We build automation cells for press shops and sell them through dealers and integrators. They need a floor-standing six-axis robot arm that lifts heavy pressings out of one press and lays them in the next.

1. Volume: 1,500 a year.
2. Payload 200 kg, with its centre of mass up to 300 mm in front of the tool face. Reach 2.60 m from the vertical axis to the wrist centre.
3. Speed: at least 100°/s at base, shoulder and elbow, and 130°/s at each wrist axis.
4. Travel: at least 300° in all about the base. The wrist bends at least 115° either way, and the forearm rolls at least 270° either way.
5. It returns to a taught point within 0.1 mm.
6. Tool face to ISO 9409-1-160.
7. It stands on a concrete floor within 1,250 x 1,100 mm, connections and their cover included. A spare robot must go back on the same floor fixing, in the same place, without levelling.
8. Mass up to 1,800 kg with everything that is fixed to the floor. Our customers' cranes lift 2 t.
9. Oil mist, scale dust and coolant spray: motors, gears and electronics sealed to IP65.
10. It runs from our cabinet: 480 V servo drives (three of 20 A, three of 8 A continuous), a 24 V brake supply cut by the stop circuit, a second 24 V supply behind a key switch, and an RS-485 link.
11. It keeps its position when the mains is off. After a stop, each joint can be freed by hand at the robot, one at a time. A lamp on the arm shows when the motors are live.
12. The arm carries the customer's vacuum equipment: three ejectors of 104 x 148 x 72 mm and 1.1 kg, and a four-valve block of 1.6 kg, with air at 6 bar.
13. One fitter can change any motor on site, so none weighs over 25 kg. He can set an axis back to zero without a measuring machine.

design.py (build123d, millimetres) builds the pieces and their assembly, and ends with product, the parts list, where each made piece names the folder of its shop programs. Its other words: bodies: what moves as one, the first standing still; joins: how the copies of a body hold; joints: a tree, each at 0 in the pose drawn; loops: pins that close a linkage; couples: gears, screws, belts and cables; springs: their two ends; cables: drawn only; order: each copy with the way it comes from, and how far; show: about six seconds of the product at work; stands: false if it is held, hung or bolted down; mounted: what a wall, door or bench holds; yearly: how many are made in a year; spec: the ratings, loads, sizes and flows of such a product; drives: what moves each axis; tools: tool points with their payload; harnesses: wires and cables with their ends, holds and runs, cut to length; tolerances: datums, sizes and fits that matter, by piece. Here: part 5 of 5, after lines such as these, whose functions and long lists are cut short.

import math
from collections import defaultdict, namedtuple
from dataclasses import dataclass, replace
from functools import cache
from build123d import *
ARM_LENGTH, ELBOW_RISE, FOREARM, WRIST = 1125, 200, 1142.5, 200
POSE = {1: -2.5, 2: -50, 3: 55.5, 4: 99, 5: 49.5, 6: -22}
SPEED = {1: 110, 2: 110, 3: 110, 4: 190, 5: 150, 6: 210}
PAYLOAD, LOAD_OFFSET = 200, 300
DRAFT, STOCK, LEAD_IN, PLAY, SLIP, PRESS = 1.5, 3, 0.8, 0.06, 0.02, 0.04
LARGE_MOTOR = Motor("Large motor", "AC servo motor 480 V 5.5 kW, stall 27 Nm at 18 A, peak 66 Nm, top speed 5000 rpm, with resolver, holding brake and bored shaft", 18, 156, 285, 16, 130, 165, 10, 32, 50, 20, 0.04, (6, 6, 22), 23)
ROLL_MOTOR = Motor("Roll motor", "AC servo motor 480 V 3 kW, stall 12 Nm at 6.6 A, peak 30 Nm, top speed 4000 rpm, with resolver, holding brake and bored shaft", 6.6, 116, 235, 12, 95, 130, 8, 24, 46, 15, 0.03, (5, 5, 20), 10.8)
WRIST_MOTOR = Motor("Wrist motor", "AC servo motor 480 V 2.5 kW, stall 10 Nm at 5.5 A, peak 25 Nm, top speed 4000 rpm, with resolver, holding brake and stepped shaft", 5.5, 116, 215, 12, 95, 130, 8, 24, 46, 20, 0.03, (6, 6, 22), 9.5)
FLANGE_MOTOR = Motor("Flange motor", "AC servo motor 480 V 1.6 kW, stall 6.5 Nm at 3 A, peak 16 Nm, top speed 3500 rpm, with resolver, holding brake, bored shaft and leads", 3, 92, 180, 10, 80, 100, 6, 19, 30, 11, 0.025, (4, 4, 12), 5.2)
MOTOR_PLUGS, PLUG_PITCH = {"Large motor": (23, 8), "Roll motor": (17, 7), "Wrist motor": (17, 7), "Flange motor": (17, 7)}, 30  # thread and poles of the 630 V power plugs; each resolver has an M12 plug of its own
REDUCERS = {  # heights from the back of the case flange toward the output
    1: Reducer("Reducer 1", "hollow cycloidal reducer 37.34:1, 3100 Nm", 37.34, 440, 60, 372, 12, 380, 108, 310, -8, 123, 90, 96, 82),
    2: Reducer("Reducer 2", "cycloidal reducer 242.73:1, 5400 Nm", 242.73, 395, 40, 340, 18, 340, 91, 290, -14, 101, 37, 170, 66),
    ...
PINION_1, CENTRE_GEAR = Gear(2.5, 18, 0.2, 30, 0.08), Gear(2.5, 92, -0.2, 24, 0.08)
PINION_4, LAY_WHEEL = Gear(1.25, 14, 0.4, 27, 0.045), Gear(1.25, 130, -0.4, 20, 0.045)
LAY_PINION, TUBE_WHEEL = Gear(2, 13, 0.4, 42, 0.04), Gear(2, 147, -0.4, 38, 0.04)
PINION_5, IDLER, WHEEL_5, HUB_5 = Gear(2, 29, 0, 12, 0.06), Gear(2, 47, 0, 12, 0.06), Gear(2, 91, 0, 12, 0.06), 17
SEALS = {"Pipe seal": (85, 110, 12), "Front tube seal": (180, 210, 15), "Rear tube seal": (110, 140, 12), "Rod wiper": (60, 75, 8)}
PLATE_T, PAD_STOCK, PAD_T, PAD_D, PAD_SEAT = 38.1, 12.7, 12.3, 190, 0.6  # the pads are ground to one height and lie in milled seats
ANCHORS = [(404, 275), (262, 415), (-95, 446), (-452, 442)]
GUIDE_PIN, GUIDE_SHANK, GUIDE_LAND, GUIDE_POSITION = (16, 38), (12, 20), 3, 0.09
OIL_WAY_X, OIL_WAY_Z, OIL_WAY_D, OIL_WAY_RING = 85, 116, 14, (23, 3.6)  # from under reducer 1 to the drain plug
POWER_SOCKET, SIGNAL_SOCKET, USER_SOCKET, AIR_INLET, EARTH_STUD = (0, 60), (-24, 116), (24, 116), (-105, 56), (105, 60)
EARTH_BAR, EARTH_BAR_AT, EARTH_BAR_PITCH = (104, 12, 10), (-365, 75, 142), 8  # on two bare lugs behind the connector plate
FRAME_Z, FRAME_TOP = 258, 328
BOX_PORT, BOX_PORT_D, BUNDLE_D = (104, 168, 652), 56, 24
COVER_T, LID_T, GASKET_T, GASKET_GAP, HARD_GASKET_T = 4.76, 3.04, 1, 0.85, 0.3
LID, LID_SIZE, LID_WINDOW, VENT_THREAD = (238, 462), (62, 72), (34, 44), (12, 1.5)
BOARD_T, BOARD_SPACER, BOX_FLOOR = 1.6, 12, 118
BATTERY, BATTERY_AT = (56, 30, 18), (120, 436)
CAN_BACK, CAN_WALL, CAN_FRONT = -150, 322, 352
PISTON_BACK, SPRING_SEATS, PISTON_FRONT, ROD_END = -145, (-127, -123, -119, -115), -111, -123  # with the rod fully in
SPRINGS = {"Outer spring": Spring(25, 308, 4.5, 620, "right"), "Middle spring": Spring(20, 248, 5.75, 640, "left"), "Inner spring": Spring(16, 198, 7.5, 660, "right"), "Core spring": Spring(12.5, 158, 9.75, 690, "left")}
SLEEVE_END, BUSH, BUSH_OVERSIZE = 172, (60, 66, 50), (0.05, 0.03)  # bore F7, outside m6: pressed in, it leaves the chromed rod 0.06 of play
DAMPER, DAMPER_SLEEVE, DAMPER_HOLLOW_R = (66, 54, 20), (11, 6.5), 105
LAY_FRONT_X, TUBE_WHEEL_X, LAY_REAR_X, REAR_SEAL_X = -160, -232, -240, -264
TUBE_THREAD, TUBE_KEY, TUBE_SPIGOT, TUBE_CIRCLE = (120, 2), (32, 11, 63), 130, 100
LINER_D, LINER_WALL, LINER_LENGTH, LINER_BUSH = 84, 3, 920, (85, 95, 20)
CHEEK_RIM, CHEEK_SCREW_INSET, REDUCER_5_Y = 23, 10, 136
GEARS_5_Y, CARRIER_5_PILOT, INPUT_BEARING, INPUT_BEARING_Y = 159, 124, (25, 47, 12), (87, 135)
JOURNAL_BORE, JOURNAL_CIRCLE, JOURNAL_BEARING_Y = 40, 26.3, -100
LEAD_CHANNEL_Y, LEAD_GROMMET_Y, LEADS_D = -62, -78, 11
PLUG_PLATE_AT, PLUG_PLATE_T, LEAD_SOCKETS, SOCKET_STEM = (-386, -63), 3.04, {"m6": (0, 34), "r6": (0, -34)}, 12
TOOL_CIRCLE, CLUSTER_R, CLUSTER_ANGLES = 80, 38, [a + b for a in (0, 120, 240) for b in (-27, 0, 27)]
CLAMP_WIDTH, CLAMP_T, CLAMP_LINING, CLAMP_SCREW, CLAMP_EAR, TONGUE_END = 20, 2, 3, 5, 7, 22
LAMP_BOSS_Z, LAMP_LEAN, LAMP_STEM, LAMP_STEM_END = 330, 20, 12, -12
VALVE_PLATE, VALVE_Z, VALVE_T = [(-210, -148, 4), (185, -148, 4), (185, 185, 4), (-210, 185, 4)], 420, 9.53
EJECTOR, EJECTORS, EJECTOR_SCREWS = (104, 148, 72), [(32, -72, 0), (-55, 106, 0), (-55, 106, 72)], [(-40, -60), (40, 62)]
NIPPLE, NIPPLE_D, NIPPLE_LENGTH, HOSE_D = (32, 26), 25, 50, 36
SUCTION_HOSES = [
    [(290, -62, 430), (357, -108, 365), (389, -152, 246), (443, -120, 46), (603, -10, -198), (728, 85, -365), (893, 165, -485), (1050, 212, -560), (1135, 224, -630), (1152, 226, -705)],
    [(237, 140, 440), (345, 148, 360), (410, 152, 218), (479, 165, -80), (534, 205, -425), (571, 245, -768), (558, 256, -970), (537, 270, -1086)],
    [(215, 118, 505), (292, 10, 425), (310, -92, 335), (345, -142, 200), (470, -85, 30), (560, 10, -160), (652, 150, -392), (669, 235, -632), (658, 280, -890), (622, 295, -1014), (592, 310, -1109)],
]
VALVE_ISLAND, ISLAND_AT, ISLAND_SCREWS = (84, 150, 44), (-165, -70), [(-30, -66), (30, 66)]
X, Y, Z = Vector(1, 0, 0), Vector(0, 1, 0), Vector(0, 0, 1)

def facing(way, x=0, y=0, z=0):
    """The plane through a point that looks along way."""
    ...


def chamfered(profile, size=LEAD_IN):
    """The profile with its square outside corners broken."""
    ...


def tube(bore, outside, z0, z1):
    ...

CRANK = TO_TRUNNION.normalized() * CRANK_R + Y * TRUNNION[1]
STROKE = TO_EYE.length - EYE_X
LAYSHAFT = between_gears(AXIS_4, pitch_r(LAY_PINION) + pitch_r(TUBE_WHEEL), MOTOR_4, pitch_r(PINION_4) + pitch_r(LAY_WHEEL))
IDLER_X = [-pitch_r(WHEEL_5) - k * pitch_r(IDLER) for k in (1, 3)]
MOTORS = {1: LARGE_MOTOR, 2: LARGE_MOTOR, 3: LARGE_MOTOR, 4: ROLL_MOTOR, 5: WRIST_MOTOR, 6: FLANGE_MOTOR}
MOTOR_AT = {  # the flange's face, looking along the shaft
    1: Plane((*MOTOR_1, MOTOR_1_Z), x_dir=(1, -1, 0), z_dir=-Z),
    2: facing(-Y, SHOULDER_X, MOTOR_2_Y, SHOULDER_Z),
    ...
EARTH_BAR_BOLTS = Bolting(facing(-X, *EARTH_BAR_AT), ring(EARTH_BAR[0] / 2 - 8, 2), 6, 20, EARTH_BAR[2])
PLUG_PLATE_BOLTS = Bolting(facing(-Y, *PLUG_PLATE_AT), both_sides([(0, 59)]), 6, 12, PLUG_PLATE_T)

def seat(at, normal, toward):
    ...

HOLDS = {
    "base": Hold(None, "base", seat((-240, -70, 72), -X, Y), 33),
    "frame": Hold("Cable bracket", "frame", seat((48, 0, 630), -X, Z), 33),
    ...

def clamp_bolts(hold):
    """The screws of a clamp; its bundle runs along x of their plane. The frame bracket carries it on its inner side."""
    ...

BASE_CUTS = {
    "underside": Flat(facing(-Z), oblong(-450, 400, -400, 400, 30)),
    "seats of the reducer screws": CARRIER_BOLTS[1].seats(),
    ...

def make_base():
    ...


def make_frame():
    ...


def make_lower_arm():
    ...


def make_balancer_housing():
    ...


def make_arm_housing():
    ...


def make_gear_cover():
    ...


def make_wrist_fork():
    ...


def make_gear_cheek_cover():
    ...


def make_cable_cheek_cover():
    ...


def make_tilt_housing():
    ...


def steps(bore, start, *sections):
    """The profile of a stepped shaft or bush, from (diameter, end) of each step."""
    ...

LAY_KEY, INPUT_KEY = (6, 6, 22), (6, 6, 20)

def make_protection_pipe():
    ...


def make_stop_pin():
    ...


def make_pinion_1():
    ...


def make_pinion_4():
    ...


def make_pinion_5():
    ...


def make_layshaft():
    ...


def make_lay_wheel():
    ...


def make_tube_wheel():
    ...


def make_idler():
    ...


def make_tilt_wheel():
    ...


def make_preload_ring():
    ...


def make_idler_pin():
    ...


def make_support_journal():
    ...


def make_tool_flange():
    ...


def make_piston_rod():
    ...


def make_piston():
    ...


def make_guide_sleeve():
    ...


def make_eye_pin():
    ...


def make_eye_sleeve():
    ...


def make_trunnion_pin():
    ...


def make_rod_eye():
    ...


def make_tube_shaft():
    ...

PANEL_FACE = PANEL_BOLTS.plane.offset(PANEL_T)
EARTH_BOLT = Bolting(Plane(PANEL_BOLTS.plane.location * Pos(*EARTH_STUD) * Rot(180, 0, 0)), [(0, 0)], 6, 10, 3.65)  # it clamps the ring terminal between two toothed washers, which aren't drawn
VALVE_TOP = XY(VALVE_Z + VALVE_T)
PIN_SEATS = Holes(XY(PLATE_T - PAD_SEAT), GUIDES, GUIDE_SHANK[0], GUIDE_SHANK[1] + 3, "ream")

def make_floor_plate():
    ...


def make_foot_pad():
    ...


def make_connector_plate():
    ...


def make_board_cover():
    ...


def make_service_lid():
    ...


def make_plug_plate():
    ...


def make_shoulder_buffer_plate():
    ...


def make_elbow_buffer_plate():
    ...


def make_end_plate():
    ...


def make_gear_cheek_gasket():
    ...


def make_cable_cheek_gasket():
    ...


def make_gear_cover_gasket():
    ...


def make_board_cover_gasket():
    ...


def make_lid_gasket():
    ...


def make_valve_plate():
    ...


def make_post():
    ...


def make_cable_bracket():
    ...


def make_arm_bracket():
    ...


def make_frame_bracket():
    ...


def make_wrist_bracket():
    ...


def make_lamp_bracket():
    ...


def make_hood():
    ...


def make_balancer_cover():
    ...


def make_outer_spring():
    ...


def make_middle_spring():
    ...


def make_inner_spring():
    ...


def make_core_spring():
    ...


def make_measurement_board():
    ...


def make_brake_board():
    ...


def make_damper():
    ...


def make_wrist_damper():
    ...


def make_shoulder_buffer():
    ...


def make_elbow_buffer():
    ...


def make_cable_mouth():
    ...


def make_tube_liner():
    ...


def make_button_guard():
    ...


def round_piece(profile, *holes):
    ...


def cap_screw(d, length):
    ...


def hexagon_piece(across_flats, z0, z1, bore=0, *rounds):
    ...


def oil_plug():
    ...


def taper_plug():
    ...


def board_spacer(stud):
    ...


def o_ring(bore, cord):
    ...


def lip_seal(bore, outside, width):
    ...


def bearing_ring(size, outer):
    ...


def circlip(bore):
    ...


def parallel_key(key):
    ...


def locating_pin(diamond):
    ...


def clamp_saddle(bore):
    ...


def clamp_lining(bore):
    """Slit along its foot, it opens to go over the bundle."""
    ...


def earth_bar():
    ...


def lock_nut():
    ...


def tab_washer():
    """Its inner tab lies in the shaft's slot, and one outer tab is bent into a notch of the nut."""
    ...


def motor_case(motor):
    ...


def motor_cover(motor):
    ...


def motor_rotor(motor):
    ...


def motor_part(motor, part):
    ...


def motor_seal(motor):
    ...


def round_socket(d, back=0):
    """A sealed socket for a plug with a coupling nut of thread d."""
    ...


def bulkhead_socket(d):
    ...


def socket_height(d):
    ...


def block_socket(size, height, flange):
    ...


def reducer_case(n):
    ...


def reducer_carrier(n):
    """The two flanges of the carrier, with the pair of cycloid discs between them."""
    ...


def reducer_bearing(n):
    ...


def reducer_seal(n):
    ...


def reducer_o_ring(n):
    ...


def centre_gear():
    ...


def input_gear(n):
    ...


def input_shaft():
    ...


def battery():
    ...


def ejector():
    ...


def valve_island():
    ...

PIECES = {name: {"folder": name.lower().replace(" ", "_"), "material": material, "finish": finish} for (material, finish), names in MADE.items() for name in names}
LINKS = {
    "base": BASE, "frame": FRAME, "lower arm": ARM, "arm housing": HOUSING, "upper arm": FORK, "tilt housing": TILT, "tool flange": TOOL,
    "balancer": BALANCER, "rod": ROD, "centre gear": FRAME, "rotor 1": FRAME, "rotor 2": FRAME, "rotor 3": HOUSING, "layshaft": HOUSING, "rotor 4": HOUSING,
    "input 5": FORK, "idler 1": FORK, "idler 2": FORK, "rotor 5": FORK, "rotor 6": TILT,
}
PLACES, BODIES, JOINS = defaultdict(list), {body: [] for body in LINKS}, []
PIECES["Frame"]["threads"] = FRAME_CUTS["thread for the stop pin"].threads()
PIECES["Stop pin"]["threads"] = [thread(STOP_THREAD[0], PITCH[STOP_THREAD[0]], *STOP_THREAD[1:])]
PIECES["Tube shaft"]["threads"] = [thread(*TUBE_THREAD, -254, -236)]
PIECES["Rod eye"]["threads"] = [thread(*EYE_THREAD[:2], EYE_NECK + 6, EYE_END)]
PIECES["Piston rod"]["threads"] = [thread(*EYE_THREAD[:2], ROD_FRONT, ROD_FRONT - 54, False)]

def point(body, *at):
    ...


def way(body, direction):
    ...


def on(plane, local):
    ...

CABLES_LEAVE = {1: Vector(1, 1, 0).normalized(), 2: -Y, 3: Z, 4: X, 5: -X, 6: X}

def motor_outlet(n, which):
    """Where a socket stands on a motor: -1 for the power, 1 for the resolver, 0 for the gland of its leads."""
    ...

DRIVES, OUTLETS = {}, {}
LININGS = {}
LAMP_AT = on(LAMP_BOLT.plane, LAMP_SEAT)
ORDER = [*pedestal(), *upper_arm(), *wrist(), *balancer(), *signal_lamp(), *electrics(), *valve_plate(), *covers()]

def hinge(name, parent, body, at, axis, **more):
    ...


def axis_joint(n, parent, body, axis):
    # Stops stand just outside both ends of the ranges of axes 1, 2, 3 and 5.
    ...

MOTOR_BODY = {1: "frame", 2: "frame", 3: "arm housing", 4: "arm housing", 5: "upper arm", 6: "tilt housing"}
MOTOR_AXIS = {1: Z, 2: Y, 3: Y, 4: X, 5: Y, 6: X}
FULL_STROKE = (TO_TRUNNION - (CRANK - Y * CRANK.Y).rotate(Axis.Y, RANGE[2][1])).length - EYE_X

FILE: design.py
JOINTS = [
    *(axis_joint(n, parent, body, MOTOR_AXIS[n]) for n, parent, body in zip(POSE, LINKS, list(LINKS)[1:])),
    hinge("trunnions", "frame", "balancer", Vector(), Y),
    {"name": "stroke", "type": "slide", "on": "balancer", "moves": "rod", "at": point("balancer", CAN_WALL, 0, 0), "axis": way("balancer", X), "range": [-STROKE - 1, FULL_STROKE - STROKE + 1]},
    hinge("centre gear", "frame", "centre gear", Z * FRAME_Z, Z),
    hinge("layshaft", "arm housing", "layshaft", Vector(LAY_FRONT_X, *LAYSHAFT), X),
    hinge("input 5", "upper arm", "input 5", Y * REDUCER_5_Y, Y),
    *(hinge(f"idler {k}", "upper arm", f"idler {k}", Vector(x, GEARS_5_Y), Y) for k, x in enumerate(IDLER_X, 1)),
    *(hinge(f"rotor {n}", MOTOR_BODY[n], f"rotor {n}", MOTOR_AT[n].origin, MOTOR_AXIS[n]) for n in MOTORS),
]


def mesh(follower, driver, wheels, gears):
    return {"follows": follower, "drive": driver, "ratio": -gears[1].teeth / gears[0].teeth, "between": [name if "-" in name else f"{name}-1" for name in wheels]}


def reduction(n, follower, part, sign):
    return {"follows": follower, "drive": f"axis {n}", "ratio": sign * REDUCERS[n].ratio, "between": [f"Reducer {n} {part}-1", f"Reducer {n} carrier-1"], "unit": True}


COUPLES = [
    reduction(1, "centre gear", "centre gear", -1),
    mesh("rotor 1", "centre gear", ("Pinion 1", "Reducer 1 centre gear"), (PINION_1, CENTRE_GEAR)),
    reduction(2, "rotor 2", "input gear", 1),
    reduction(3, "rotor 3", "input gear", -1),
    mesh("layshaft", "axis 4", ("Layshaft", "Tube wheel"), (LAY_PINION, TUBE_WHEEL)),
    mesh("rotor 4", "layshaft", ("Pinion 4", "Lay wheel"), (PINION_4, LAY_WHEEL)),
    reduction(5, "input 5", "input shaft", 1),
    mesh("idler 1", "input 5", ("Idler-1", "Tilt wheel"), (IDLER, WHEEL_5)),
    mesh("idler 2", "idler 1", ("Idler-2", "Idler-1"), (IDLER, IDLER)),
    mesh("rotor 5", "idler 2", ("Pinion 5", "Idler-2"), (PINION_5, IDLER)),
    reduction(6, "rotor 6", "input gear", 1),
]
# N m at the joint, rated and peak: the reducer's rating, or the motor's torque times the ratio at 0.85 a reducer and 0.98 a spur mesh, whichever is less.
# With the payload's centre LOAD_OFFSET off the flange, weight asks up to 12,200 N m of axis 2, of which the balancer leaves its drive 5,200,
# 4,650 of axis 3, and 1,005 of axes 4 and 5, the hand included: 83% and 80% of their motors' stall torque. The teeth set the peak of axis 4.
TORQUES = {1: (3100, 7700), 2: (5400, 13500), 3: (4900, 12250), 4: (1200, 2400), 5: (1120, 2800), 6: (430, 1070)}


# ================================================================ Wiring
# Rails, all but BAT from the controller's cabinet, which is left out:
#   three phases for each motor, from its servo drive, 480 V: 18 A, 45 for seconds (axes 1 to 3), 6.6 A, 16 (4), 5.5 A, 14 (5), 3 A, 7.5 (6); power socket, screened cable straight to the motor's power plug
#   PE: the power socket's leading contact, 10 mm2 to the earth bar on the base, and from there a wire to the leading contact of each motor's plug and one to the connector plate
#   BRAKE_24V, 24 V 4 A, cut with the drives by both contactors of the stop circuit: power socket, brake board, one pair to each brake, whose other end is at 0 V
#   BUTTON_24V, 24 V 2 A, for release by hand, switched on by a key at the cabinet, in a cable and a socket module of its own: power socket, fuse and buttons of the brake board
#   +24V, 0.3 A, and the RS-485 link: signal socket, measurement board, one screened cable to each motor's resolver plug; its drain wire is SCREEN
#   LAMP_24V, 0.05 A, live while the motors are on: power socket, signal lamp
#   BAT, 7.2 V: battery, measurement board (turn counters and their pulsed excitation)
#   VALVE1 to VALVE4, 24 V 0.1 A each: user socket, valve island; air at 6 bar: inlet, valve island, one hose to each ejector
# Axis 1 twists 590 of the harness by 170 degrees, and axis 4 twists 1,010 by 300: under 300 degrees a metre. No cable there is thicker than 6.2,
# which bears 323; so the phases of motors 1 to 5 are single screened cores.
BRAKE_AMPS = {1: 0.8, 2: 0.8, 3: 0.8, 4: 0.5, 5: 0.5, 6: 0.4}
LINK_NETS = ["+24V", "GND", "LINK_A", "LINK_B"]
BRAKE_NETS = ["BRAKE_24V", *(f"BRAKE{n}" for n in MOTORS), None, "BUTTON_24V", *["GND"] * 7, None, "GND"]
CORE_COLOURS = ["white", "brown", "green", "yellow", "grey", "pink", "blue", "red"]


def resolver_nets(n):
    return ["EXC_A" if n < 4 else "EXC_B", "GND", f"SIN{n}_P", f"SIN{n}_N", f"COS{n}_P", f"COS{n}_N", f"PTC{n}", "SCREEN"]


def led(body, *spots):
    return [point(body, *spot) for spot in spots]


def end(copy, by, body, at, **more):
    return {"on": copy, "by": by, "at": point(body, at.origin), "out": way(body, at.z_dir), "row": way(body, at.x_dir), **more}


def clamped(name):
    hold, face = HOLDS[name], clamp_bolts(HOLDS[name]).plane
    return {"by": LININGS[name], "at": point(hold.body, face.offset(hold.bore / 2 + CLAMP_LINING).origin), "along": way(hold.body, face.x_dir)}


def earth_terminal(k):
    """The mouth of a terminal of the earth bar, or the middle of a row of them, counted from the bar's middle."""
    return end("Earth bar-1", "ferrule", "base", on(EARTH_BAR_BOLTS.plane, facing(Y, k * EARTH_BAR_PITCH, EARTH_BAR[1] / 2, EARTH_BAR[2] / 2)), pitch=EARTH_BAR_PITCH)


def behind_panel(copy, by, spot, depth, **more):
    return end(copy, by, "base", on(PANEL_FACE, facing(-Z, *spot, -depth)), **more)


def plug_kinds(n):
    """Sealed, screened plugs: one, moulded over its cables, for phases, earth and brake, and one for resolver and thermistor."""
    return {f"m{n}": (-1, *MOTOR_PLUGS[MOTORS[n].name]), f"r{n}": (1, 12, 8)}


def motor_plugs(n):
    body, leaves, ends = MOTOR_BODY[n], CABLES_LEAVE[n], {}
    for socket, (name, (which, d, poles)) in zip(OUTLETS[n], plug_kinds(n).items()):
        outlet = motor_outlet(n, which)
        angled = {"exit": way(body, leaves), "row": way(body, leaves.cross(outlet.z_dir))} if n != 2 else {}
        ends[name] = end(socket, f"M{d} {poles}", body, outlet.offset(socket_height(d)), keyed="its length", **angled)
    return ends


def lead_plugs(behind):
    """The leads of motor 6 are plugged into the plate beside motor 5, under the cable cheek's cover; the robot's harness ends behind it."""
    ends = {}
    for name, (_, d, poles) in plug_kinds(6).items():
        socket, face = f"Socket M{d}-1", on(PLUG_PLATE_BOLTS.plane, facing(Z, *LEAD_SOCKETS[name], PLUG_PLATE_T))
        at, more = (on(face, facing(-Z, z=-SOCKET_STEM)), {"drawn": socket, "fitted_in_place": True}) if behind else (face.offset(socket_height(d)), {})
        ends[name] = end(socket, f"M{d} {poles}", "upper arm", at, keyed="its length", **more)
    return ends


def cable(kind, start, finish, nets, first, second, amps, colours=CORE_COLOURS):
    return {"kind": kind, "from": start, "to": finish, "cores": [[net, str(a), str(b), colour, 0 if net == "PE" else amps] for net, a, b, colour in zip(nets, first, second, colours)]}


POWER_PINS = {23: (1, 4, 3, 2), 17: (1, 2, 3, 7)}  # U, V, W and the leading earth contact, by the plug's thread
PHASE_MM2, PHASE_COLOURS = {1: 4, 2: 4, 3: 4, 4: 1.5, 5: 1, 6: 0.5}, ["black", "brown", "grey", "green-yellow"]


def power_pins(n):
    return POWER_PINS[MOTOR_PLUGS[MOTORS[n].name][0]]


def phase_cables(n):
    cores = [[f"{phase}{n}", str(4 * n - 3 + k), str(power_pins(n)[k]), PHASE_COLOURS[k], MOTORS[n].amps] for k, phase in enumerate("UVW")]
    sets = [[core] for core in cores] if n < 6 else [cores]
    return [{"kind": f"{len(cores)}x{PHASE_MM2[n]} screened robot cable", "from": "power", "to": f"m{n}", "cores": cores} for cores in sets]


def brake_cable(n, start, pins):
    return cable("2x0.25 robot cable", start, f"m{n}", [f"BRAKE{n}", "GND"], pins, (5, 6), BRAKE_AMPS[n])


def resolver_cable(n, start, first):
    return cable("8x0.14 screened robot cable", start, f"r{n}", resolver_nets(n), range(first, first + 8), range(1, 9), 0.05)


def motor_cables(n):
    return [*phase_cables(n), brake_cable(n, "brakes", (n + 1, n + 10)), resolver_cable(n, "axes 1-3" if n < 4 else "axes 4-6", 8 * ((n - 1) % 3) + 1)]


def island_port(way_out, x=0, y=0, z=VALVE_ISLAND[2] / 2):
    return facing(way_out, ISLAND_AT[0] + x, ISLAND_AT[1] + y, VALVE_Z + VALVE_T + z)


ROBOT_HARNESS = {
    "name": "Robot",
    "after": "@neck clamp",
    "ends": {
        "power": behind_panel("Power socket-1", "heavy-duty 36", POWER_SOCKET, 20, drawn="Power socket-1", fitted_in_place=True, amps=40, mm2=6),  # pins 1 to 12; the others bear 16 A and carry 6.6 at most
        "signal": behind_panel("Signal socket-1", "M23 12", SIGNAL_SOCKET, 18, drawn="Signal socket-1", fitted_in_place=True),  # the wired inserts go into their housings from behind
        "user": behind_panel("Signal socket-2", "M23 12", USER_SOCKET, 18, drawn="Signal socket-2", fitted_in_place=True, keyed="insert turned by 20 degrees"),
        "air": behind_panel("Air inlet-1", "fitting", AIR_INLET, 22),
        "earth": earth_terminal(0),
        "link": {"board": "Measurement board-1", "ref": "J1", "out": way("frame", -X)},
        "axes 1-3": {"board": "Measurement board-1", "ref": "J2"},
        "axes 4-6": {"board": "Measurement board-1", "ref": "J3", "keyed": "its length"},
        "brakes": {"board": "Brake board-1", "ref": "J1"},
        **{name: plug for n in range(1, 6) for name, plug in motor_plugs(n).items()},
        **lead_plugs(behind=True),
        "lamp": end("Signal lamp-1", "M8 3", "arm housing", on(LAMP_AT, facing(-Z, z=LAMP_STEM_END)), exit=way("arm housing", Y)),
        "valves": end("Valve island-1", "M12 5", "arm housing", island_port(Y, 0, VALVE_ISLAND[1] / 2)),
        "supply": end("Valve island-1", "fitting", "arm housing", island_port(Y, 26, VALVE_ISLAND[1] / 2)),
    },
    "holds": {
        **{name: clamped(name) for name in HOLDS if name != "cheek"},
        "grommet": {"by": "Grommet-1", "at": point("frame", *BOX_PORT), "along": way("frame", Z)},
        "branch": {"at": point("frame", 3, 0, 740), "along": way("frame", Z)},
        "motors": {"at": point("arm housing", 180, 172, 215), "along": way("arm housing", Vector(0, 0.2, -1))},
    },
    "runs": [
        # The slack of these four lets the connector plate come 200 off its window.
        {"via": ["base", 390, *led("base", (-272, -135, 85), (-305, -150, 125), (-322, -80, 130), (-335, -20, 80)), "power"], "cover": "ties"},
        ["base", 410, *led("base", (-275, -125, 95), (-315, -140, 130), (-330, -80, 150), (-325, 10, 125)), "signal"],
        ["base", 390, *led("base", (-275, -125, 95), (-325, -145, 130), (-345, -100, 160), (-340, -35, 130)), "user"],
        ["base", 470, *led("base", (-272, -135, 85), (-315, -145, 110), (-310, -40, 95), (-320, 70, 65)), "air"],

        {"via": ["base", 335, *led("base", (-285, -115, 70), (-315, -60, 55), (-330, 30, 55), (-360, 70, 90)), "earth"], "cover": "ties"},
        ["base", 1020, *led("base", (-232, 25, 58), (-125, 75, 30), (-20, 10, 60), (6, 0, 170), (3, 0, 330)), "frame"],
        ["frame", 45, "branch"],
        {"via": ["branch", 345, *led("frame", (-5, 50, 795), (-15, 125, 770), (-40, 150, 705)), "m1"], "cover": "braid"},
        ["branch", 345, *led("frame", (-5, 50, 785), (-15, 125, 760), (-40, 150, 695)), "r1"],
        {"via": ["branch", 460, *led("frame", (10, 60, 815), (60, 220, 820)), "m2"], "cover": "braid"},
        ["branch", 470, *led("frame", (10, 60, 805), (60, 220, 790)), "r2"],
        {"via": ["branch", 365, *led("frame", (12, 45, 785), (45, 120, 795), (95, 162, 740)), "grommet"], "cover": "braid"},
        ["grommet", 230, *led("frame", (85, 165, 560), (130, 160, 535)), "link"], ["grommet", 155, "axes 1-3"], ["grommet", 210, "axes 4-6"],
        {"via": ["grommet", 225, "brakes"], "cover": "ties"},
        {"via": ["branch", 392, *led("frame", (12, -25, 790), (40, -85, 785), (65, -108, 700)), "frame side"], "cover": "ties"},
        {"via": ["frame side", 435, *led("frame", (100, -150, 455), (135, -270, 445)), "shoulder"], "cover": "ties"},
        ["shoulder", 655, *led("frame", (255, -370, 660), (295, -325, 790)), *led("lower arm", (35, -262, 150)), "arm foot"],
        {"via": ["arm foot", 570, "arm head"], "cover": "ties"},
        ["arm head", 880, *led("lower arm", (25, -312, 985)), *led("arm housing", (15, -375, 45), (95, -340, 225), (165, -190, 350)), "saddle"],
        {"via": ["saddle", 325, *led("arm housing", (182, 105, 335)), "motors"], "cover": "ties"},
        {"via": ["motors", 225, "m3"], "cover": "braid"}, ["motors", 230, "r3"],
        {"via": ["motors", 275, *led("arm housing", (185, 205, 90)), "m4"], "cover": "braid"}, ["motors", 280, *led("arm housing", (185, 205, 90)), "r4"],
        {"via": ["motors", 620, *led("arm housing", (165, 225, 70), (70, 250, -5), (-60, 225, -10)), "gear case"], "cover": "ties"},
        ["gear case", 1560, *led("arm housing", (-370, 150, 20), (-450, 70, 70), (-420, 10, 165), (-320, 0, 190), (100, 0, 190), (560, 0, 195)), "neck"],
        ["gear case", 530, *led("arm housing", (-310, 195, 45), (-318, 140, 190), (-322, 90, 330)), "lamp"],
        {"via": ["neck", 260, *led("upper arm", (-414, -40, -12), (-414, -100, -15)), "m5"], "cover": "ties"}, ["neck", 255, *led("upper arm", (-412, -40, 12), (-410, -100, 15)), "r5"],
        # These two reach 70 out of the cable cheek, where their sockets are put on the plug plate.
        ["neck", 270, *led("upper arm", (-400, 22, 22), (-385, 70, 45), (-412, 75, 62), (-400, 5, 50)), "m6"],
        ["neck", 270, *led("upper arm", (-400, 22, -22), (-385, 70, -45), (-412, 75, -62), (-400, 5, -50)), "r6"],
        ["saddle", 690, *led("arm housing", (150, 110, 395), (40, 205, 400), (-120, 195, 450)), "valves"],
        ["saddle", 1470, *led("arm housing", (190, 170, 335), (122, 290, 195), (-38, 370, 135), (-260, 380, 168), (-315, 345, 275), (-245, 255, 410)), "supply"],
    ],
    "wires": [["PE", f"earth.{n}", f"m{n}.{power_pins(n)[3]}", f"{PHASE_MM2[n]} mm2 green-yellow flex"] for n in MOTORS],
    "cables": [
        {"kind": "red PU hose 12x8", "d": 12, "from": "air", "to": "supply"},
        *(item for n in MOTORS for item in motor_cables(n)),
        cable("2x0.75 robot cable", "power", "brakes", ["BRAKE_24V", "GND"], (27, 28), (1, 10), sum(BRAKE_AMPS.values())),
        cable("2x0.5 robot cable", "power", "brakes", ["BUTTON_24V", "GND"], (33, 34), (9, 18), 2),
        cable("2x0.25 robot cable", "power", "lamp", ["LAMP_24V", "LAMP_0V"], (30, 31), (1, 3), 0.05),
        cable("4x0.25 screened robot cable", "signal", "link", LINK_NETS, range(1, 5), range(1, 5), 0.3),
        cable("5x0.34 robot cable", "user", "valves", ["VALVE1", "VALVE2", "VALVE_0V", "VALVE3", "VALVE4"], range(1, 6), range(1, 6), 0.4, ["brown", "white", "blue", "black", "grey"]),
    ],
}
MOTOR_6_LEADS = {
    "name": "Motor 6 leads",
    "after": "@plug plate",
    "ends": {"motor": end(OUTLETS[6][0], "lead", "tilt housing", motor_outlet(6, 0).offset(3), pitch=0.5), **lead_plugs(behind=False)},
    "holds": {"cheek": clamped("cheek"), "hub": {"by": "Lead grommet-1", "at": point("tilt housing", 0, LEAD_GROMMET_Y, 0), "along": way("tilt housing", Y)}},
    "runs": [
        ["motor", 30, "hub"],
        ["hub", 365, *led("upper arm", (8, -135, 4), (35, -170, 45), (-30, -160, 72), (-120, -150, 30)), "cheek"],
        ["cheek", 240, *led("upper arm", (-290, -165, 32), (-355, -172, 34)), "m6"], ["cheek", 245, *led("upper arm", (-290, -160, -34), (-355, -165, -34)), "r6"],
    ],
    "cables": [cable(f"4x{PHASE_MM2[6]} screened robot cable", "motor", "m6", ["U6", "V6", "W6", "PE"], range(1, 5), power_pins(6), FLANGE_MOTOR.amps, PHASE_COLOURS),
               brake_cable(6, "motor", (5, 6)), resolver_cable(6, "motor", 7)],
}
PROTECTIVE_EARTH = {
    "name": "Protective earth",
    "after": "@neck clamp",
    "ends": {"leading contact": behind_panel("Power socket-1", "ferrule", (POWER_SOCKET[0] - 50, POWER_SOCKET[1]), 20), "bar": earth_terminal(3.5)},
    "runs": [["bar", 290, *led("base", (-345, 125, 90), (-300, 110, 60), (-320, 60, 50)), "leading contact"]],
    "wires": [["PE", "leading contact.1", "bar.1", "10 mm2 green-yellow flex"]],
}
PLATE_BOND = {
    "name": "Plate bond",
    "after": "@neck clamp",
    "ends": {"plate": end("Screw M6x10-1", "ring M6", "base", seat(EARTH_BOLT.plane.origin, Z, X)), "bar": earth_terminal(-3.5)},
    "runs": [["bar", 340, *led("base", (-368, 10, 92), (-375, -70, 95), (-380, -130, 130), (-398, -105, 130)), "plate"]],
    "wires": [["PE", "plate.1", "bar.1", "4 mm2 green-yellow flex"]],
}
BATTERY_LEAD = {
    "name": "Battery lead",
    "after": "Battery-1",
    "ends": {"pack": end("Battery-1", "lead", "frame", facing(X, BATTERY_AT[0] + BATTERY[0] / 2, BOX_FLOOR + BOARD_SPACER + 13, BATTERY_AT[1]), row=way("frame", Z), pitch=2.5), "board": {"board": "Measurement board-1", "ref": "J4"}},
    "runs": [["pack", 35, "board"]],
    "wires": [["BAT", "pack.1", "board.1", "AWG24 red", 0.1], ["GND", "pack.2", "board.2", "AWG24 black", 0.1]],
}


def pilot_hose(k, length):
    x, y, z = EJECTORS[k]
    inlet = on(VALVE_TOP, facing(X, x + EJECTOR[0] / 2, y + 62, z + 52))
    over = [(-120, -100 + 28 * k, 640 + 20 * k), (x + 120, y + 55, 600 + z)]
    return {
        "name": f"Ejector hose {k + 1}",
        "ends": {"valve": end("Valve island-1", "fitting", "arm housing", island_port(Z, 22, 28 * (k - 1.5), VALVE_ISLAND[2] + 32)), "ejector": end(f"Vacuum ejector-{k + 1}", "fitting", "arm housing", inlet)},
        "runs": [["valve", length, *led("arm housing", *over), "ejector"]],
        "cables": [{"kind": "blue PU hose 8x6", "d": 8, "from": "valve", "to": "ejector"}],
    }


def suction_hose(k):
    # It is clipped over its nipple and hangs loose until a gripper is fitted; drawn fixed to the arm housing
    x, y, z = EJECTORS[k]
    nipple = VALVE_TOP.from_local_coords((x + EJECTOR[0] / 2 + NIPPLE_LENGTH, y + NIPPLE[0], z + NIPPLE[1]))
    spots = [nipple, *map(Vector, SUCTION_HOSES[k])]
    ways = [X, *((after - before).normalized() for before, after in zip(spots, spots[2:] + spots[-1:]))]
    return {"d": HOSE_D, "finish": "#3a3a3a rubber", "through": [["arm housing", point("arm housing", spot), way("arm housing", heading)] for spot, heading in zip(spots, ways)]}


def hose_clamp(k):
    before, last = map(Vector, SUCTION_HOSES[k][-2:])
    heading = (last - before).normalized()
    return {"d": HOSE_D + 4, "finish": "zinc steel", "through": [["arm housing", point("arm housing", last - heading * back), way("arm housing", heading)] for back in (26, 6)]}


HARNESSES = [ROBOT_HARNESS, PROTECTIVE_EARTH, PLATE_BOND, MOTOR_6_LEADS, BATTERY_LEAD, *map(pilot_hose, range(3), (630, 665, 660))]


def positioned(holes, zone):
    return {"general": "ISO 2768-mK", "features": [{"at": list(holes.plane.from_local_coords((u, v, -holes.depth / 2))), "size": "H7", "position": zone} for u, v in holes.spots]}


def copies(name, piece):
    return [at * piece for at in PLACES[name]]


if __name__ == "__main__":
    assembly = Compound(children=[
        *copies("Frame", make_frame()),  # Frame
        *copies("Cable bracket", make_cable_bracket()),  # Cable bracket
        *copies("Stop pin", make_stop_pin()),  # Stop pin
        *copies("Protection pipe", make_protection_pipe()),  # Protection pipe
        *copies("Base", make_base()),  # Base
        *copies("Lower arm", make_lower_arm()),  # Lower arm
        *copies("Damper", make_damper()),  # Damper
        *copies("Wrist damper", make_wrist_damper()),  # Wrist damper
        *copies("Shoulder buffer", make_shoulder_buffer()),  # Shoulder buffer
        *copies("Shoulder buffer plate", make_shoulder_buffer_plate()),  # Shoulder buffer plate
        *copies("Elbow buffer", make_elbow_buffer()),  # Elbow buffer
        *copies("Elbow buffer plate", make_elbow_buffer_plate()),  # Elbow buffer plate
        *copies("Arm bracket", make_arm_bracket()),  # Arm bracket
        *copies("Floor plate", make_floor_plate()),  # Floor plate
        *copies("Foot pad", make_foot_pad()),  # Foot pad
        *copies("Pinion 1", make_pinion_1()),  # Pinion 1
        *copies("Tube shaft", make_tube_shaft()),  # Tube shaft
        *copies("Layshaft", make_layshaft()),  # Layshaft
        *copies("Lay wheel", make_lay_wheel()),  # Lay wheel
        *copies("Gear cover", make_gear_cover()),  # Gear cover
        *copies("Cable mouth", make_cable_mouth()),  # Cable mouth
        *copies("Tube liner", make_tube_liner()),  # Tube liner
        *copies("Arm housing", make_arm_housing()),  # Arm housing
        *copies("Tube wheel", make_tube_wheel()),  # Tube wheel
        *copies("Preload ring", make_preload_ring()),  # Preload ring
        *copies("Gear cover gasket", make_gear_cover_gasket()),  # Gear cover gasket
        *copies("Pinion 4", make_pinion_4()),  # Pinion 4
        *copies("Tilt housing", make_tilt_housing()),  # Tilt housing
        *copies("Tool flange", make_tool_flange()),  # Tool flange
        *copies("Wrist fork", make_wrist_fork()),  # Wrist fork
        *copies("Wrist bracket", make_wrist_bracket()),  # Wrist bracket
        *copies("Tilt wheel", make_tilt_wheel()),  # Tilt wheel
        *copies("Idler pin", make_idler_pin()),  # Idler pin
        *copies("Idler", make_idler()),  # Idler
        *copies("Pinion 5", make_pinion_5()),  # Pinion 5
        *copies("Support journal", make_support_journal()),  # Support journal
        *copies("Gear cheek gasket", make_gear_cheek_gasket()),  # Gear cheek gasket
        *copies("Gear cheek cover", make_gear_cheek_cover()),  # Gear cheek cover
        *copies("Balancer housing", make_balancer_housing()),  # Balancer housing
        *copies("Guide sleeve", make_guide_sleeve()),  # Guide sleeve
        *copies("Outer spring", make_outer_spring()),  # Outer spring
        *copies("Middle spring", make_middle_spring()),  # Middle spring
        *copies("Inner spring", make_inner_spring()),  # Inner spring
        *copies("Core spring", make_core_spring()),  # Core spring
        *copies("Piston rod", make_piston_rod()),  # Piston rod
        *copies("Piston", make_piston()),  # Piston
        *copies("Rod eye", make_rod_eye()),  # Rod eye
        *copies("End plate", make_end_plate()),  # End plate
        *copies("Balancer cover", make_balancer_cover()),  # Balancer cover
        *copies("Trunnion pin", make_trunnion_pin()),  # Trunnion pin
        *copies("Eye sleeve", make_eye_sleeve()),  # Eye sleeve
        *copies("Eye pin", make_eye_pin()),  # Eye pin
        *copies("Post", make_post()),  # Post
        *copies("Valve plate", make_valve_plate()),  # Valve plate
        *copies("Lamp bracket", make_lamp_bracket()),  # Lamp bracket
        *copies("Frame bracket", make_frame_bracket()),  # Frame bracket
        *copies("Board cover gasket", make_board_cover_gasket()),  # Board cover gasket
        *copies("Measurement board", make_measurement_board()),  # Measurement board
        *copies("Board cover", make_board_cover()),  # Board cover
        *copies("Brake board", make_brake_board()),  # Brake board
        *copies("Button guard", make_button_guard()),  # Button guard
        *copies("Lid gasket", make_lid_gasket()),  # Lid gasket
        *copies("Plug plate", make_plug_plate()),  # Plug plate
        *copies("Service lid", make_service_lid()),  # Service lid
        *copies("Connector plate", make_connector_plate()),  # Connector plate
        *copies("Cable cheek gasket", make_cable_cheek_gasket()),  # Cable cheek gasket
        *copies("Cable cheek cover", make_cable_cheek_cover()),  # Cable cheek cover
        *copies("Hood", make_hood()),  # Hood
        *copies("Air inlet", hexagon_piece(24, 0, 6, 0, (20, -22, 12), (12, 12, 26))),  # Air inlet
        *copies("Anchor", hexagon_piece(30, 3, 19, 0, (37, 0, 3), (20, -PLATE_T, 32))),  # Anchor
        *copies("Battery", battery()),  # Battery
        *copies("Bearing 6013 inner", bearing_ring("6013", outer=False)),  # Bearing 6013 inner
        *copies("Bearing 6013 outer", bearing_ring("6013", outer=True)),  # Bearing 6013 outer
        *copies("Bearing 6205 inner", bearing_ring("6205", outer=False)),  # Bearing 6205 inner
        *copies("Bearing 6205 outer", bearing_ring("6205", outer=True)),  # Bearing 6205 outer
        *copies("Bearing 22208 inner", bearing_ring("22208", outer=False)),  # Bearing 22208 inner
        *copies("Bearing 22208 outer", bearing_ring("22208", outer=True)),  # Bearing 22208 outer
        *copies("Bearing 22210 inner", bearing_ring("22210", outer=False)),  # Bearing 22210 inner
        *copies("Bearing 22210 outer", bearing_ring("22210", outer=True)),  # Bearing 22210 outer
        *copies("Bearing 32926 inner", bearing_ring("32926", outer=False)),  # Bearing 32926 inner
        *copies("Bearing 32926 outer", bearing_ring("32926", outer=True)),  # Bearing 32926 outer
        *copies("Bearing 32930 inner", bearing_ring("32930", outer=False)),  # Bearing 32930 inner
        *copies("Bearing 32930 outer", bearing_ring("32930", outer=True)),  # Bearing 32930 outer
        *copies("Bearing NJ204 inner", bearing_ring("NJ204", outer=False)),  # Bearing NJ204 inner
        *copies("Bearing NJ204 outer", bearing_ring("NJ204", outer=True)),  # Bearing NJ204 outer
        *copies("Bearing cap", round_piece([(0, 8), (43, 8), (43, 0), (45.03, 0), (45.03, 10, 1), (0, 10)])),  # Bearing cap
        *copies("Bulkhead nut", hexagon_piece(27, -5, 0, 20)),  # Bulkhead nut
        *copies("Button cap", round_piece([(3, -2), (5, -2), (6.5, 0), (5.6, 0), (5.6, COVER_T), (8, COVER_T), (7, COVER_T + 6, 3), (0, COVER_T + 6), (0, -4.8), (2, -4.8), (2, COVER_T + 4), (4.5, COVER_T + 4), (4.5, COVER_T + 1), (3, COVER_T)])),  # Button cap
        *copies("Circlip 52", circlip(52)),  # Circlip 52
        *copies("Circlip 80", circlip(80)),  # Circlip 80
        *copies("Circlip 90", circlip(90)),  # Circlip 90
        *copies("Clamp saddle 11", clamp_saddle(11)),  # Clamp saddle 11
        *copies("Clamp lining 11", clamp_lining(11)),  # Clamp lining 11
        *copies("Clamp saddle 16", clamp_saddle(16)),  # Clamp saddle 16
        *copies("Clamp lining 16", clamp_lining(16)),  # Clamp lining 16
        *copies("Clamp saddle 30", clamp_saddle(30)),  # Clamp saddle 30
        *copies("Clamp lining 30", clamp_lining(30)),  # Clamp lining 30
        *copies("Clamp saddle 33", clamp_saddle(33)),  # Clamp saddle 33
        *copies("Clamp lining 33", clamp_lining(33)),  # Clamp lining 33
        *copies("Earth bar", earth_bar()),  # Earth bar
        *copies("Damper sleeve", round_piece(steps(8.4, 0, DAMPER_SLEEVE, (15, 8)))),  # Damper sleeve
        *copies("Flange motor O-ring", o_ring(FLANGE_MOTOR.spigot - 4.8, 3)),  # Flange motor O-ring
        *copies("Flange motor bearing", motor_part(FLANGE_MOTOR, "bearing")),  # Flange motor bearing
        *copies("Flange motor brake", motor_part(FLANGE_MOTOR, "brake")),  # Flange motor brake
        *copies("Flange motor case", motor_case(FLANGE_MOTOR)),  # Flange motor case
        *copies("Flange motor cover", motor_cover(FLANGE_MOTOR)),  # Flange motor cover
        *copies("Flange motor header", hexagon_piece(20, 0, 3)),  # Flange motor header
        *copies("Flange motor lip seal", motor_seal(FLANGE_MOTOR)),  # Flange motor lip seal
        *copies("Flange motor resolver", motor_part(FLANGE_MOTOR, "resolver")),  # Flange motor resolver
        *copies("Flange motor rotor", motor_rotor(FLANGE_MOTOR)),  # Flange motor rotor
        *copies("Flange motor stator", motor_part(FLANGE_MOTOR, "stator")),  # Flange motor stator
        *copies("Front tube seal", lip_seal(*SEALS["Front tube seal"])),  # Front tube seal
        *copies("Grommet", round_piece(chamfered(steps(BUNDLE_D, -14, (BOX_PORT_D + 4, 0), (66, 6)), 2.5))),  # Grommet
        *copies("Grease nipple", hexagon_piece(7, 0, 3, 2, (6, -5.5, 0))),  # Grease nipple
        *copies("Guide bush", round_piece(chamfered(tube(BUSH[0] + BUSH_OVERSIZE[0], BUSH[1] + BUSH_OVERSIZE[1], 0, BUSH[2])))),  # Guide bush
        *copies("Key 4x4x12", parallel_key(FLANGE_MOTOR.key)),  # Key 4x4x12
        *copies("Key 5x5x20", parallel_key(ROLL_MOTOR.key)),  # Key 5x5x20
        *copies("Key 6x6x20", parallel_key(INPUT_KEY)),  # Key 6x6x20
        *copies("Key 6x6x22", parallel_key(LAY_KEY)),  # Key 6x6x22
        *copies("Key 32x11x63", parallel_key(TUBE_KEY)),  # Key 32x11x63
        *copies("Lamp nut", hexagon_piece(18, 0, 6, LAMP_STEM)),  # Lamp nut
        *copies("Large motor O-ring", o_ring(LARGE_MOTOR.spigot - 4.8, 3)),  # Large motor O-ring
        *copies("Large motor bearing", motor_part(LARGE_MOTOR, "bearing")),  # Large motor bearing
        *copies("Large motor brake", motor_part(LARGE_MOTOR, "brake")),  # Large motor brake
        *copies("Large motor case", motor_case(LARGE_MOTOR)),  # Large motor case
        *copies("Large motor cover", motor_cover(LARGE_MOTOR)),  # Large motor cover
        *copies("Large motor lip seal", motor_seal(LARGE_MOTOR)),  # Large motor lip seal
        *copies("Large motor resolver", motor_part(LARGE_MOTOR, "resolver")),  # Large motor resolver
        *copies("Large motor rotor", motor_rotor(LARGE_MOTOR)),  # Large motor rotor
        *copies("Large motor header", round_socket(12)),  # Large motor header
        *copies("Large motor socket", round_socket(23)),  # Large motor socket
        *copies("Large motor stator", motor_part(LARGE_MOTOR, "stator")),  # Large motor stator
        *copies("Large washer", round_piece(tube(9, 28, 0, 3))),  # Large washer
        *copies("Large washer M6", round_piece(tube(6.4, 18, 0, 1.6))),  # Large washer M6
        *copies("Lead grommet", round_piece(chamfered(tube(LEADS_D, JOURNAL_BORE + 3.5, -6, 6), 2.5))),  # Lead grommet
        *copies("Liner bush", round_piece(chamfered(tube(LINER_BUSH[0], LINER_BUSH[1] + 0.08, 0, LINER_BUSH[2]), 1.5))),  # Liner bush
        *copies("Lock nut", lock_nut()),  # Lock nut
        *copies("Oil plug", oil_plug()),  # Oil plug
        *copies("Pin 8x24", round_piece(chamfered(tube(0, 8.01, 0, 24), 0.8))),  # Pin 8x24
        *copies("Pin 10x24", round_piece(chamfered(tube(0, 10.01, 0, 24), 1.0))),  # Pin 10x24
        *copies("Round pin", locating_pin(diamond=False)),  # Round pin
        *copies("Diamond pin", locating_pin(diamond=True)),  # Diamond pin
        *copies("Pipe seal", lip_seal(*SEALS["Pipe seal"])),  # Pipe seal
        *copies("Power socket", block_socket((112, 35), 28, (140, 43))),  # Power socket
        *copies("Rear tube seal", lip_seal(*SEALS["Rear tube seal"])),  # Rear tube seal
        *copies("Reducer 1 O-ring", reducer_o_ring(1)),  # Reducer 1 O-ring
        *copies("Reducer 1 carrier", reducer_carrier(1)),  # Reducer 1 carrier
        *copies("Reducer 1 case", reducer_case(1)),  # Reducer 1 case
        *copies("Reducer 1 centre gear", centre_gear()),  # Reducer 1 centre gear
        *copies("Reducer 1 drain O-ring", o_ring(*OIL_WAY_RING)),  # Reducer 1 drain O-ring
        *copies("Reducer 1 face O-ring", o_ring(REDUCERS[1].face_seal, 3)),  # Reducer 1 face O-ring
        *copies("Reducer 1 lip seal", reducer_seal(1)),  # Reducer 1 lip seal
        *copies("Reducer 1 main bearing", reducer_bearing(1)),  # Reducer 1 main bearing
        *copies("Reducer 2 O-ring", reducer_o_ring(2)),  # Reducer 2 O-ring
        *copies("Reducer 2 carrier", reducer_carrier(2)),  # Reducer 2 carrier
        *copies("Reducer 2 case", reducer_case(2)),  # Reducer 2 case
        *copies("Reducer 2 face O-ring", o_ring(REDUCERS[2].face_seal, 3)),  # Reducer 2 face O-ring
        *copies("Reducer 2 input gear", input_gear(2)),  # Reducer 2 input gear
        *copies("Reducer 2 lip seal", reducer_seal(2)),  # Reducer 2 lip seal
        *copies("Reducer 2 main bearing", reducer_bearing(2)),  # Reducer 2 main bearing
        *copies("Reducer 3 O-ring", reducer_o_ring(3)),  # Reducer 3 O-ring
        *copies("Reducer 3 carrier", reducer_carrier(3)),  # Reducer 3 carrier
        *copies("Reducer 3 case", reducer_case(3)),  # Reducer 3 case
        *copies("Reducer 3 face O-ring", o_ring(REDUCERS[3].face_seal, 3)),  # Reducer 3 face O-ring
        *copies("Reducer 3 input gear", input_gear(3)),  # Reducer 3 input gear
        *copies("Reducer 3 lip seal", reducer_seal(3)),  # Reducer 3 lip seal
        *copies("Reducer 3 main bearing", reducer_bearing(3)),  # Reducer 3 main bearing
        *copies("Reducer 5 O-ring", reducer_o_ring(5)),  # Reducer 5 O-ring
        *copies("Reducer 5 carrier", reducer_carrier(5)),  # Reducer 5 carrier
        *copies("Reducer 5 case", reducer_case(5)),  # Reducer 5 case
        *copies("Reducer 5 face O-ring", o_ring(REDUCERS[5].face_seal, 3)),  # Reducer 5 face O-ring
        *copies("Reducer 5 input bearing", round_piece(chamfered(tube(INPUT_BEARING[0] + PLAY, INPUT_BEARING[1], 0.05, INPUT_BEARING[2] - 0.05)))),  # Reducer 5 input bearing
        *copies("Reducer 5 input shaft", input_shaft()),  # Reducer 5 input shaft
        *copies("Reducer 5 lip seal", reducer_seal(5)),  # Reducer 5 lip seal
        *copies("Reducer 5 main bearing", reducer_bearing(5)),  # Reducer 5 main bearing
        *copies("Reducer 6 O-ring", reducer_o_ring(6)),  # Reducer 6 O-ring
        *copies("Reducer 6 carrier", reducer_carrier(6)),  # Reducer 6 carrier
        *copies("Reducer 6 case", reducer_case(6)),  # Reducer 6 case
        *copies("Reducer 6 face O-ring", o_ring(REDUCERS[6].face_seal, 3)),  # Reducer 6 face O-ring
        *copies("Reducer 6 input gear", input_gear(6)),  # Reducer 6 input gear
        *copies("Reducer 6 lip seal", reducer_seal(6)),  # Reducer 6 lip seal
        *copies("Reducer 6 main bearing", reducer_bearing(6)),  # Reducer 6 main bearing
        *copies("Rod wiper", lip_seal(*SEALS["Rod wiper"])),  # Rod wiper
        *copies("Roll motor O-ring", o_ring(ROLL_MOTOR.spigot - 4.8, 3)),  # Roll motor O-ring
        *copies("Roll motor bearing", motor_part(ROLL_MOTOR, "bearing")),  # Roll motor bearing
        *copies("Roll motor brake", motor_part(ROLL_MOTOR, "brake")),  # Roll motor brake
        *copies("Roll motor case", motor_case(ROLL_MOTOR)),  # Roll motor case
        *copies("Roll motor cover", motor_cover(ROLL_MOTOR)),  # Roll motor cover
        *copies("Roll motor header", round_socket(12)),  # Roll motor header
        *copies("Roll motor lip seal", motor_seal(ROLL_MOTOR)),  # Roll motor lip seal
        *copies("Roll motor resolver", motor_part(ROLL_MOTOR, "resolver")),  # Roll motor resolver
        *copies("Roll motor rotor", motor_rotor(ROLL_MOTOR)),  # Roll motor rotor
        *copies("Roll motor socket", round_socket(17)),  # Roll motor socket
        *copies("Roll motor stator", motor_part(ROLL_MOTOR, "stator")),  # Roll motor stator
        *copies("Screw M4x6", cap_screw(4, 6)),  # Screw M4x6
        *copies("Screw M4x8", cap_screw(4, 8)),  # Screw M4x8
        *copies("Screw M4x10", cap_screw(4, 10)),  # Screw M4x10
        *copies("Screw M5x8", cap_screw(5, 8)),  # Screw M5x8
        *copies("Screw M5x12", cap_screw(5, 12)),  # Screw M5x12
        *copies("Screw M6x10", cap_screw(6, 10)),  # Screw M6x10
        *copies("Screw M6x12", cap_screw(6, 12)),  # Screw M6x12
        *copies("Screw M6x16", cap_screw(6, 16)),  # Screw M6x16
        *copies("Screw M6x20", cap_screw(6, 20)),  # Screw M6x20
        *copies("Screw M6x25", cap_screw(6, 25)),  # Screw M6x25
        *copies("Screw M6x30", cap_screw(6, 30)),  # Screw M6x30
        *copies("Screw M6x45", cap_screw(6, 45)),  # Screw M6x45
        *copies("Screw M6x55", cap_screw(6, 55)),  # Screw M6x55
        *copies("Screw M6x80", cap_screw(6, 80)),  # Screw M6x80
        *copies("Screw M6x150", cap_screw(6, 150)),  # Screw M6x150
        *copies("Screw M8x16", cap_screw(8, 16)),  # Screw M8x16
        *copies("Screw M8x20", cap_screw(8, 20)),  # Screw M8x20
        *copies("Screw M8x30", cap_screw(8, 30)),  # Screw M8x30
        *copies("Screw M8x40", cap_screw(8, 40)),  # Screw M8x40
        *copies("Screw M10x30", cap_screw(10, 30)),  # Screw M10x30
        *copies("Screw M10x35", cap_screw(10, 35)),  # Screw M10x35
        *copies("Screw M12x40", cap_screw(12, 40)),  # Screw M12x40
        *copies("Screw M12x45", cap_screw(12, 45)),  # Screw M12x45
        *copies("Screw M12x50", cap_screw(12, 50)),  # Screw M12x50
        *copies("Screw M12x60", cap_screw(12, 60)),  # Screw M12x60
        *copies("Screw M12x80", cap_screw(12, 80)),  # Screw M12x80
        *copies("Screw M16x35", cap_screw(16, 35)),  # Screw M16x35
        *copies("Screw M16x50", cap_screw(16, 50)),  # Screw M16x50
        *copies("Screw M16x60", cap_screw(16, 60)),  # Screw M16x60
        *copies("Screw M24x90", cap_screw(24, 90)),  # Screw M24x90
        *copies("Sealing screw M4x8", cap_screw(4, 8)),  # Sealing screw M4x8
        *copies("Sealing screw M4x10", cap_screw(4, 10)),  # Sealing screw M4x10
        *copies("Sealing screw M6x20", cap_screw(6, 20)),  # Sealing screw M6x20
        *copies("Sealing screw M8x25", cap_screw(8, 25)),  # Sealing screw M8x25
        *copies("Sealing screw M8x55", cap_screw(8, 55)),  # Sealing screw M8x55
        *copies("Sealing screw M10x30", cap_screw(10, 30)),  # Sealing screw M10x30
        *copies("Sealing screw M10x70", cap_screw(10, 70)),  # Sealing screw M10x70
        *copies("Signal lamp", round_piece([*steps(0, LAMP_STEM_END, (LAMP_STEM, 0))[:-1], (16, 0), (16, 50, 3), (10, 50), (7, 62, 5), (0, 62)])),  # Signal lamp
        *copies("Signal socket", round_socket(23, 18)),  # Signal socket
        *copies("Socket M12", bulkhead_socket(12)),  # Socket M12
        *copies("Socket M17", bulkhead_socket(17)),  # Socket M17
        *copies("Spacer", board_spacer(False)),  # Spacer
        *copies("Stud spacer", board_spacer(True)),  # Stud spacer
        *copies("Tab washer", tab_washer()),  # Tab washer
        *copies("Taper plug", taper_plug()),  # Taper plug
        *copies("Vacuum ejector", ejector()),  # Vacuum ejector
        *copies("Valve island", valve_island()),  # Valve island
        *copies("Vent", hexagon_piece(17, 0, 5, 0, (VENT_THREAD[0], -9, 0), (16, 5, 9))),  # Vent
        *copies("Vent nut", hexagon_piece(15, -5, 0, VENT_THREAD[0])),  # Vent nut
        *copies("Washer M24", round_piece(tube(25, 44, 0, 4))),  # Washer M24
        *copies("Wrist motor O-ring", o_ring(WRIST_MOTOR.spigot - 4.8, 3)),  # Wrist motor O-ring
        *copies("Wrist motor bearing", motor_part(WRIST_MOTOR, "bearing")),  # Wrist motor bearing
        *copies("Wrist motor brake", motor_part(WRIST_MOTOR, "brake")),  # Wrist motor brake
        *copies("Wrist motor case", motor_case(WRIST_MOTOR)),  # Wrist motor case
        *copies("Wrist motor cover", motor_cover(WRIST_MOTOR)),  # Wrist motor cover
        *copies("Wrist motor header", round_socket(12)),  # Wrist motor header
        *copies("Wrist motor lip seal", motor_seal(WRIST_MOTOR)),  # Wrist motor lip seal
        *copies("Wrist motor resolver", motor_part(WRIST_MOTOR, "resolver")),  # Wrist motor resolver
        *copies("Wrist motor rotor", motor_rotor(WRIST_MOTOR)),  # Wrist motor rotor
        *copies("Wrist motor socket", round_socket(17)),  # Wrist motor socket
        *copies("Wrist motor stator", motor_part(WRIST_MOTOR, "stator")),  # Wrist motor stator
    ])

product = {
    "name": "Six-axis industrial robot, 200 kg, 2.60 m",
    "yearly": 1500,
    "pieces": PIECES,
    "bodies": BODIES,
    "joins": JOINS,
    "joints": JOINTS,
    "loops": [{"between": ["rod", "lower arm"], "at": point("lower arm", CRANK), "axis": way("lower arm", Y)}],
    "couples": COUPLES,
    "springs": [{"copy": f"{name}-1", "from": ["balancer", point("balancer", CAN_WALL, 0, 0)], "to": ["rod", point("rod", seat, 0, 0)]} for name, seat in zip(SPRINGS, SPRING_SEATS)],
    "drives": [{"joint": f"axis {n}", "by": DRIVES[n], "rated": rated, "peak": peak, "speed": SPEED[n], "brake": True} for n, (rated, peak) in TORQUES.items()],
    "tools": [{"on": "Tool flange-1", "at": point("tool flange", WRIST, 0, 0), "payload_kg": PAYLOAD}],
    "harnesses": HARNESSES,
    "cables": [item(k) for item in (suction_hose, hose_clamp) for k in range(len(EJECTORS))],
    "order": ORDER,
    "tolerances": {"Base": positioned(BASE_CUTS["guide holes"], GUIDE_POSITION), "Floor plate": positioned(PIN_SEATS, GUIDE_POSITION)},
    "show": [
        {"move": {"axis 1": -35, "axis 2": 75, "axis 3": -70, "axis 4": -99, "axis 5": 30, "axis 6": 22}, "seconds": 1.8},
        {"move": {"axis 1": -35, "axis 2": 45, "axis 3": -50, "axis 4": -99, "axis 5": 40, "axis 6": 22}, "seconds": 1},
        {"move": {"axis 1": 60, "axis 2": 80, "axis 3": -72, "axis 4": -99, "axis 5": 27, "axis 6": 200}, "seconds": 1.8},
        {"move": {f"axis {n}": 0 for n in POSE}, "seconds": 1.8},
    ],
    "stands": False,
    "mounted": ["Floor plate-1", *(f"Anchor-{k + 1}" for k in range(2 * len(ANCHORS)))],
    "spec": {
        "grams": 1_210_000 + 275_000 + 12_000,
        "loads": [{"on": "Tool flange-1", "newtons": round(PAYLOAD * 9.81), "way": [0, 0, -1], "at": point("tool flange", WRIST + LOAD_OFFSET, 0, 0)}],
        "mates": [["Tool flange-1", f"PCD {2 * TOOL_CIRCLE}"]],
    },
}
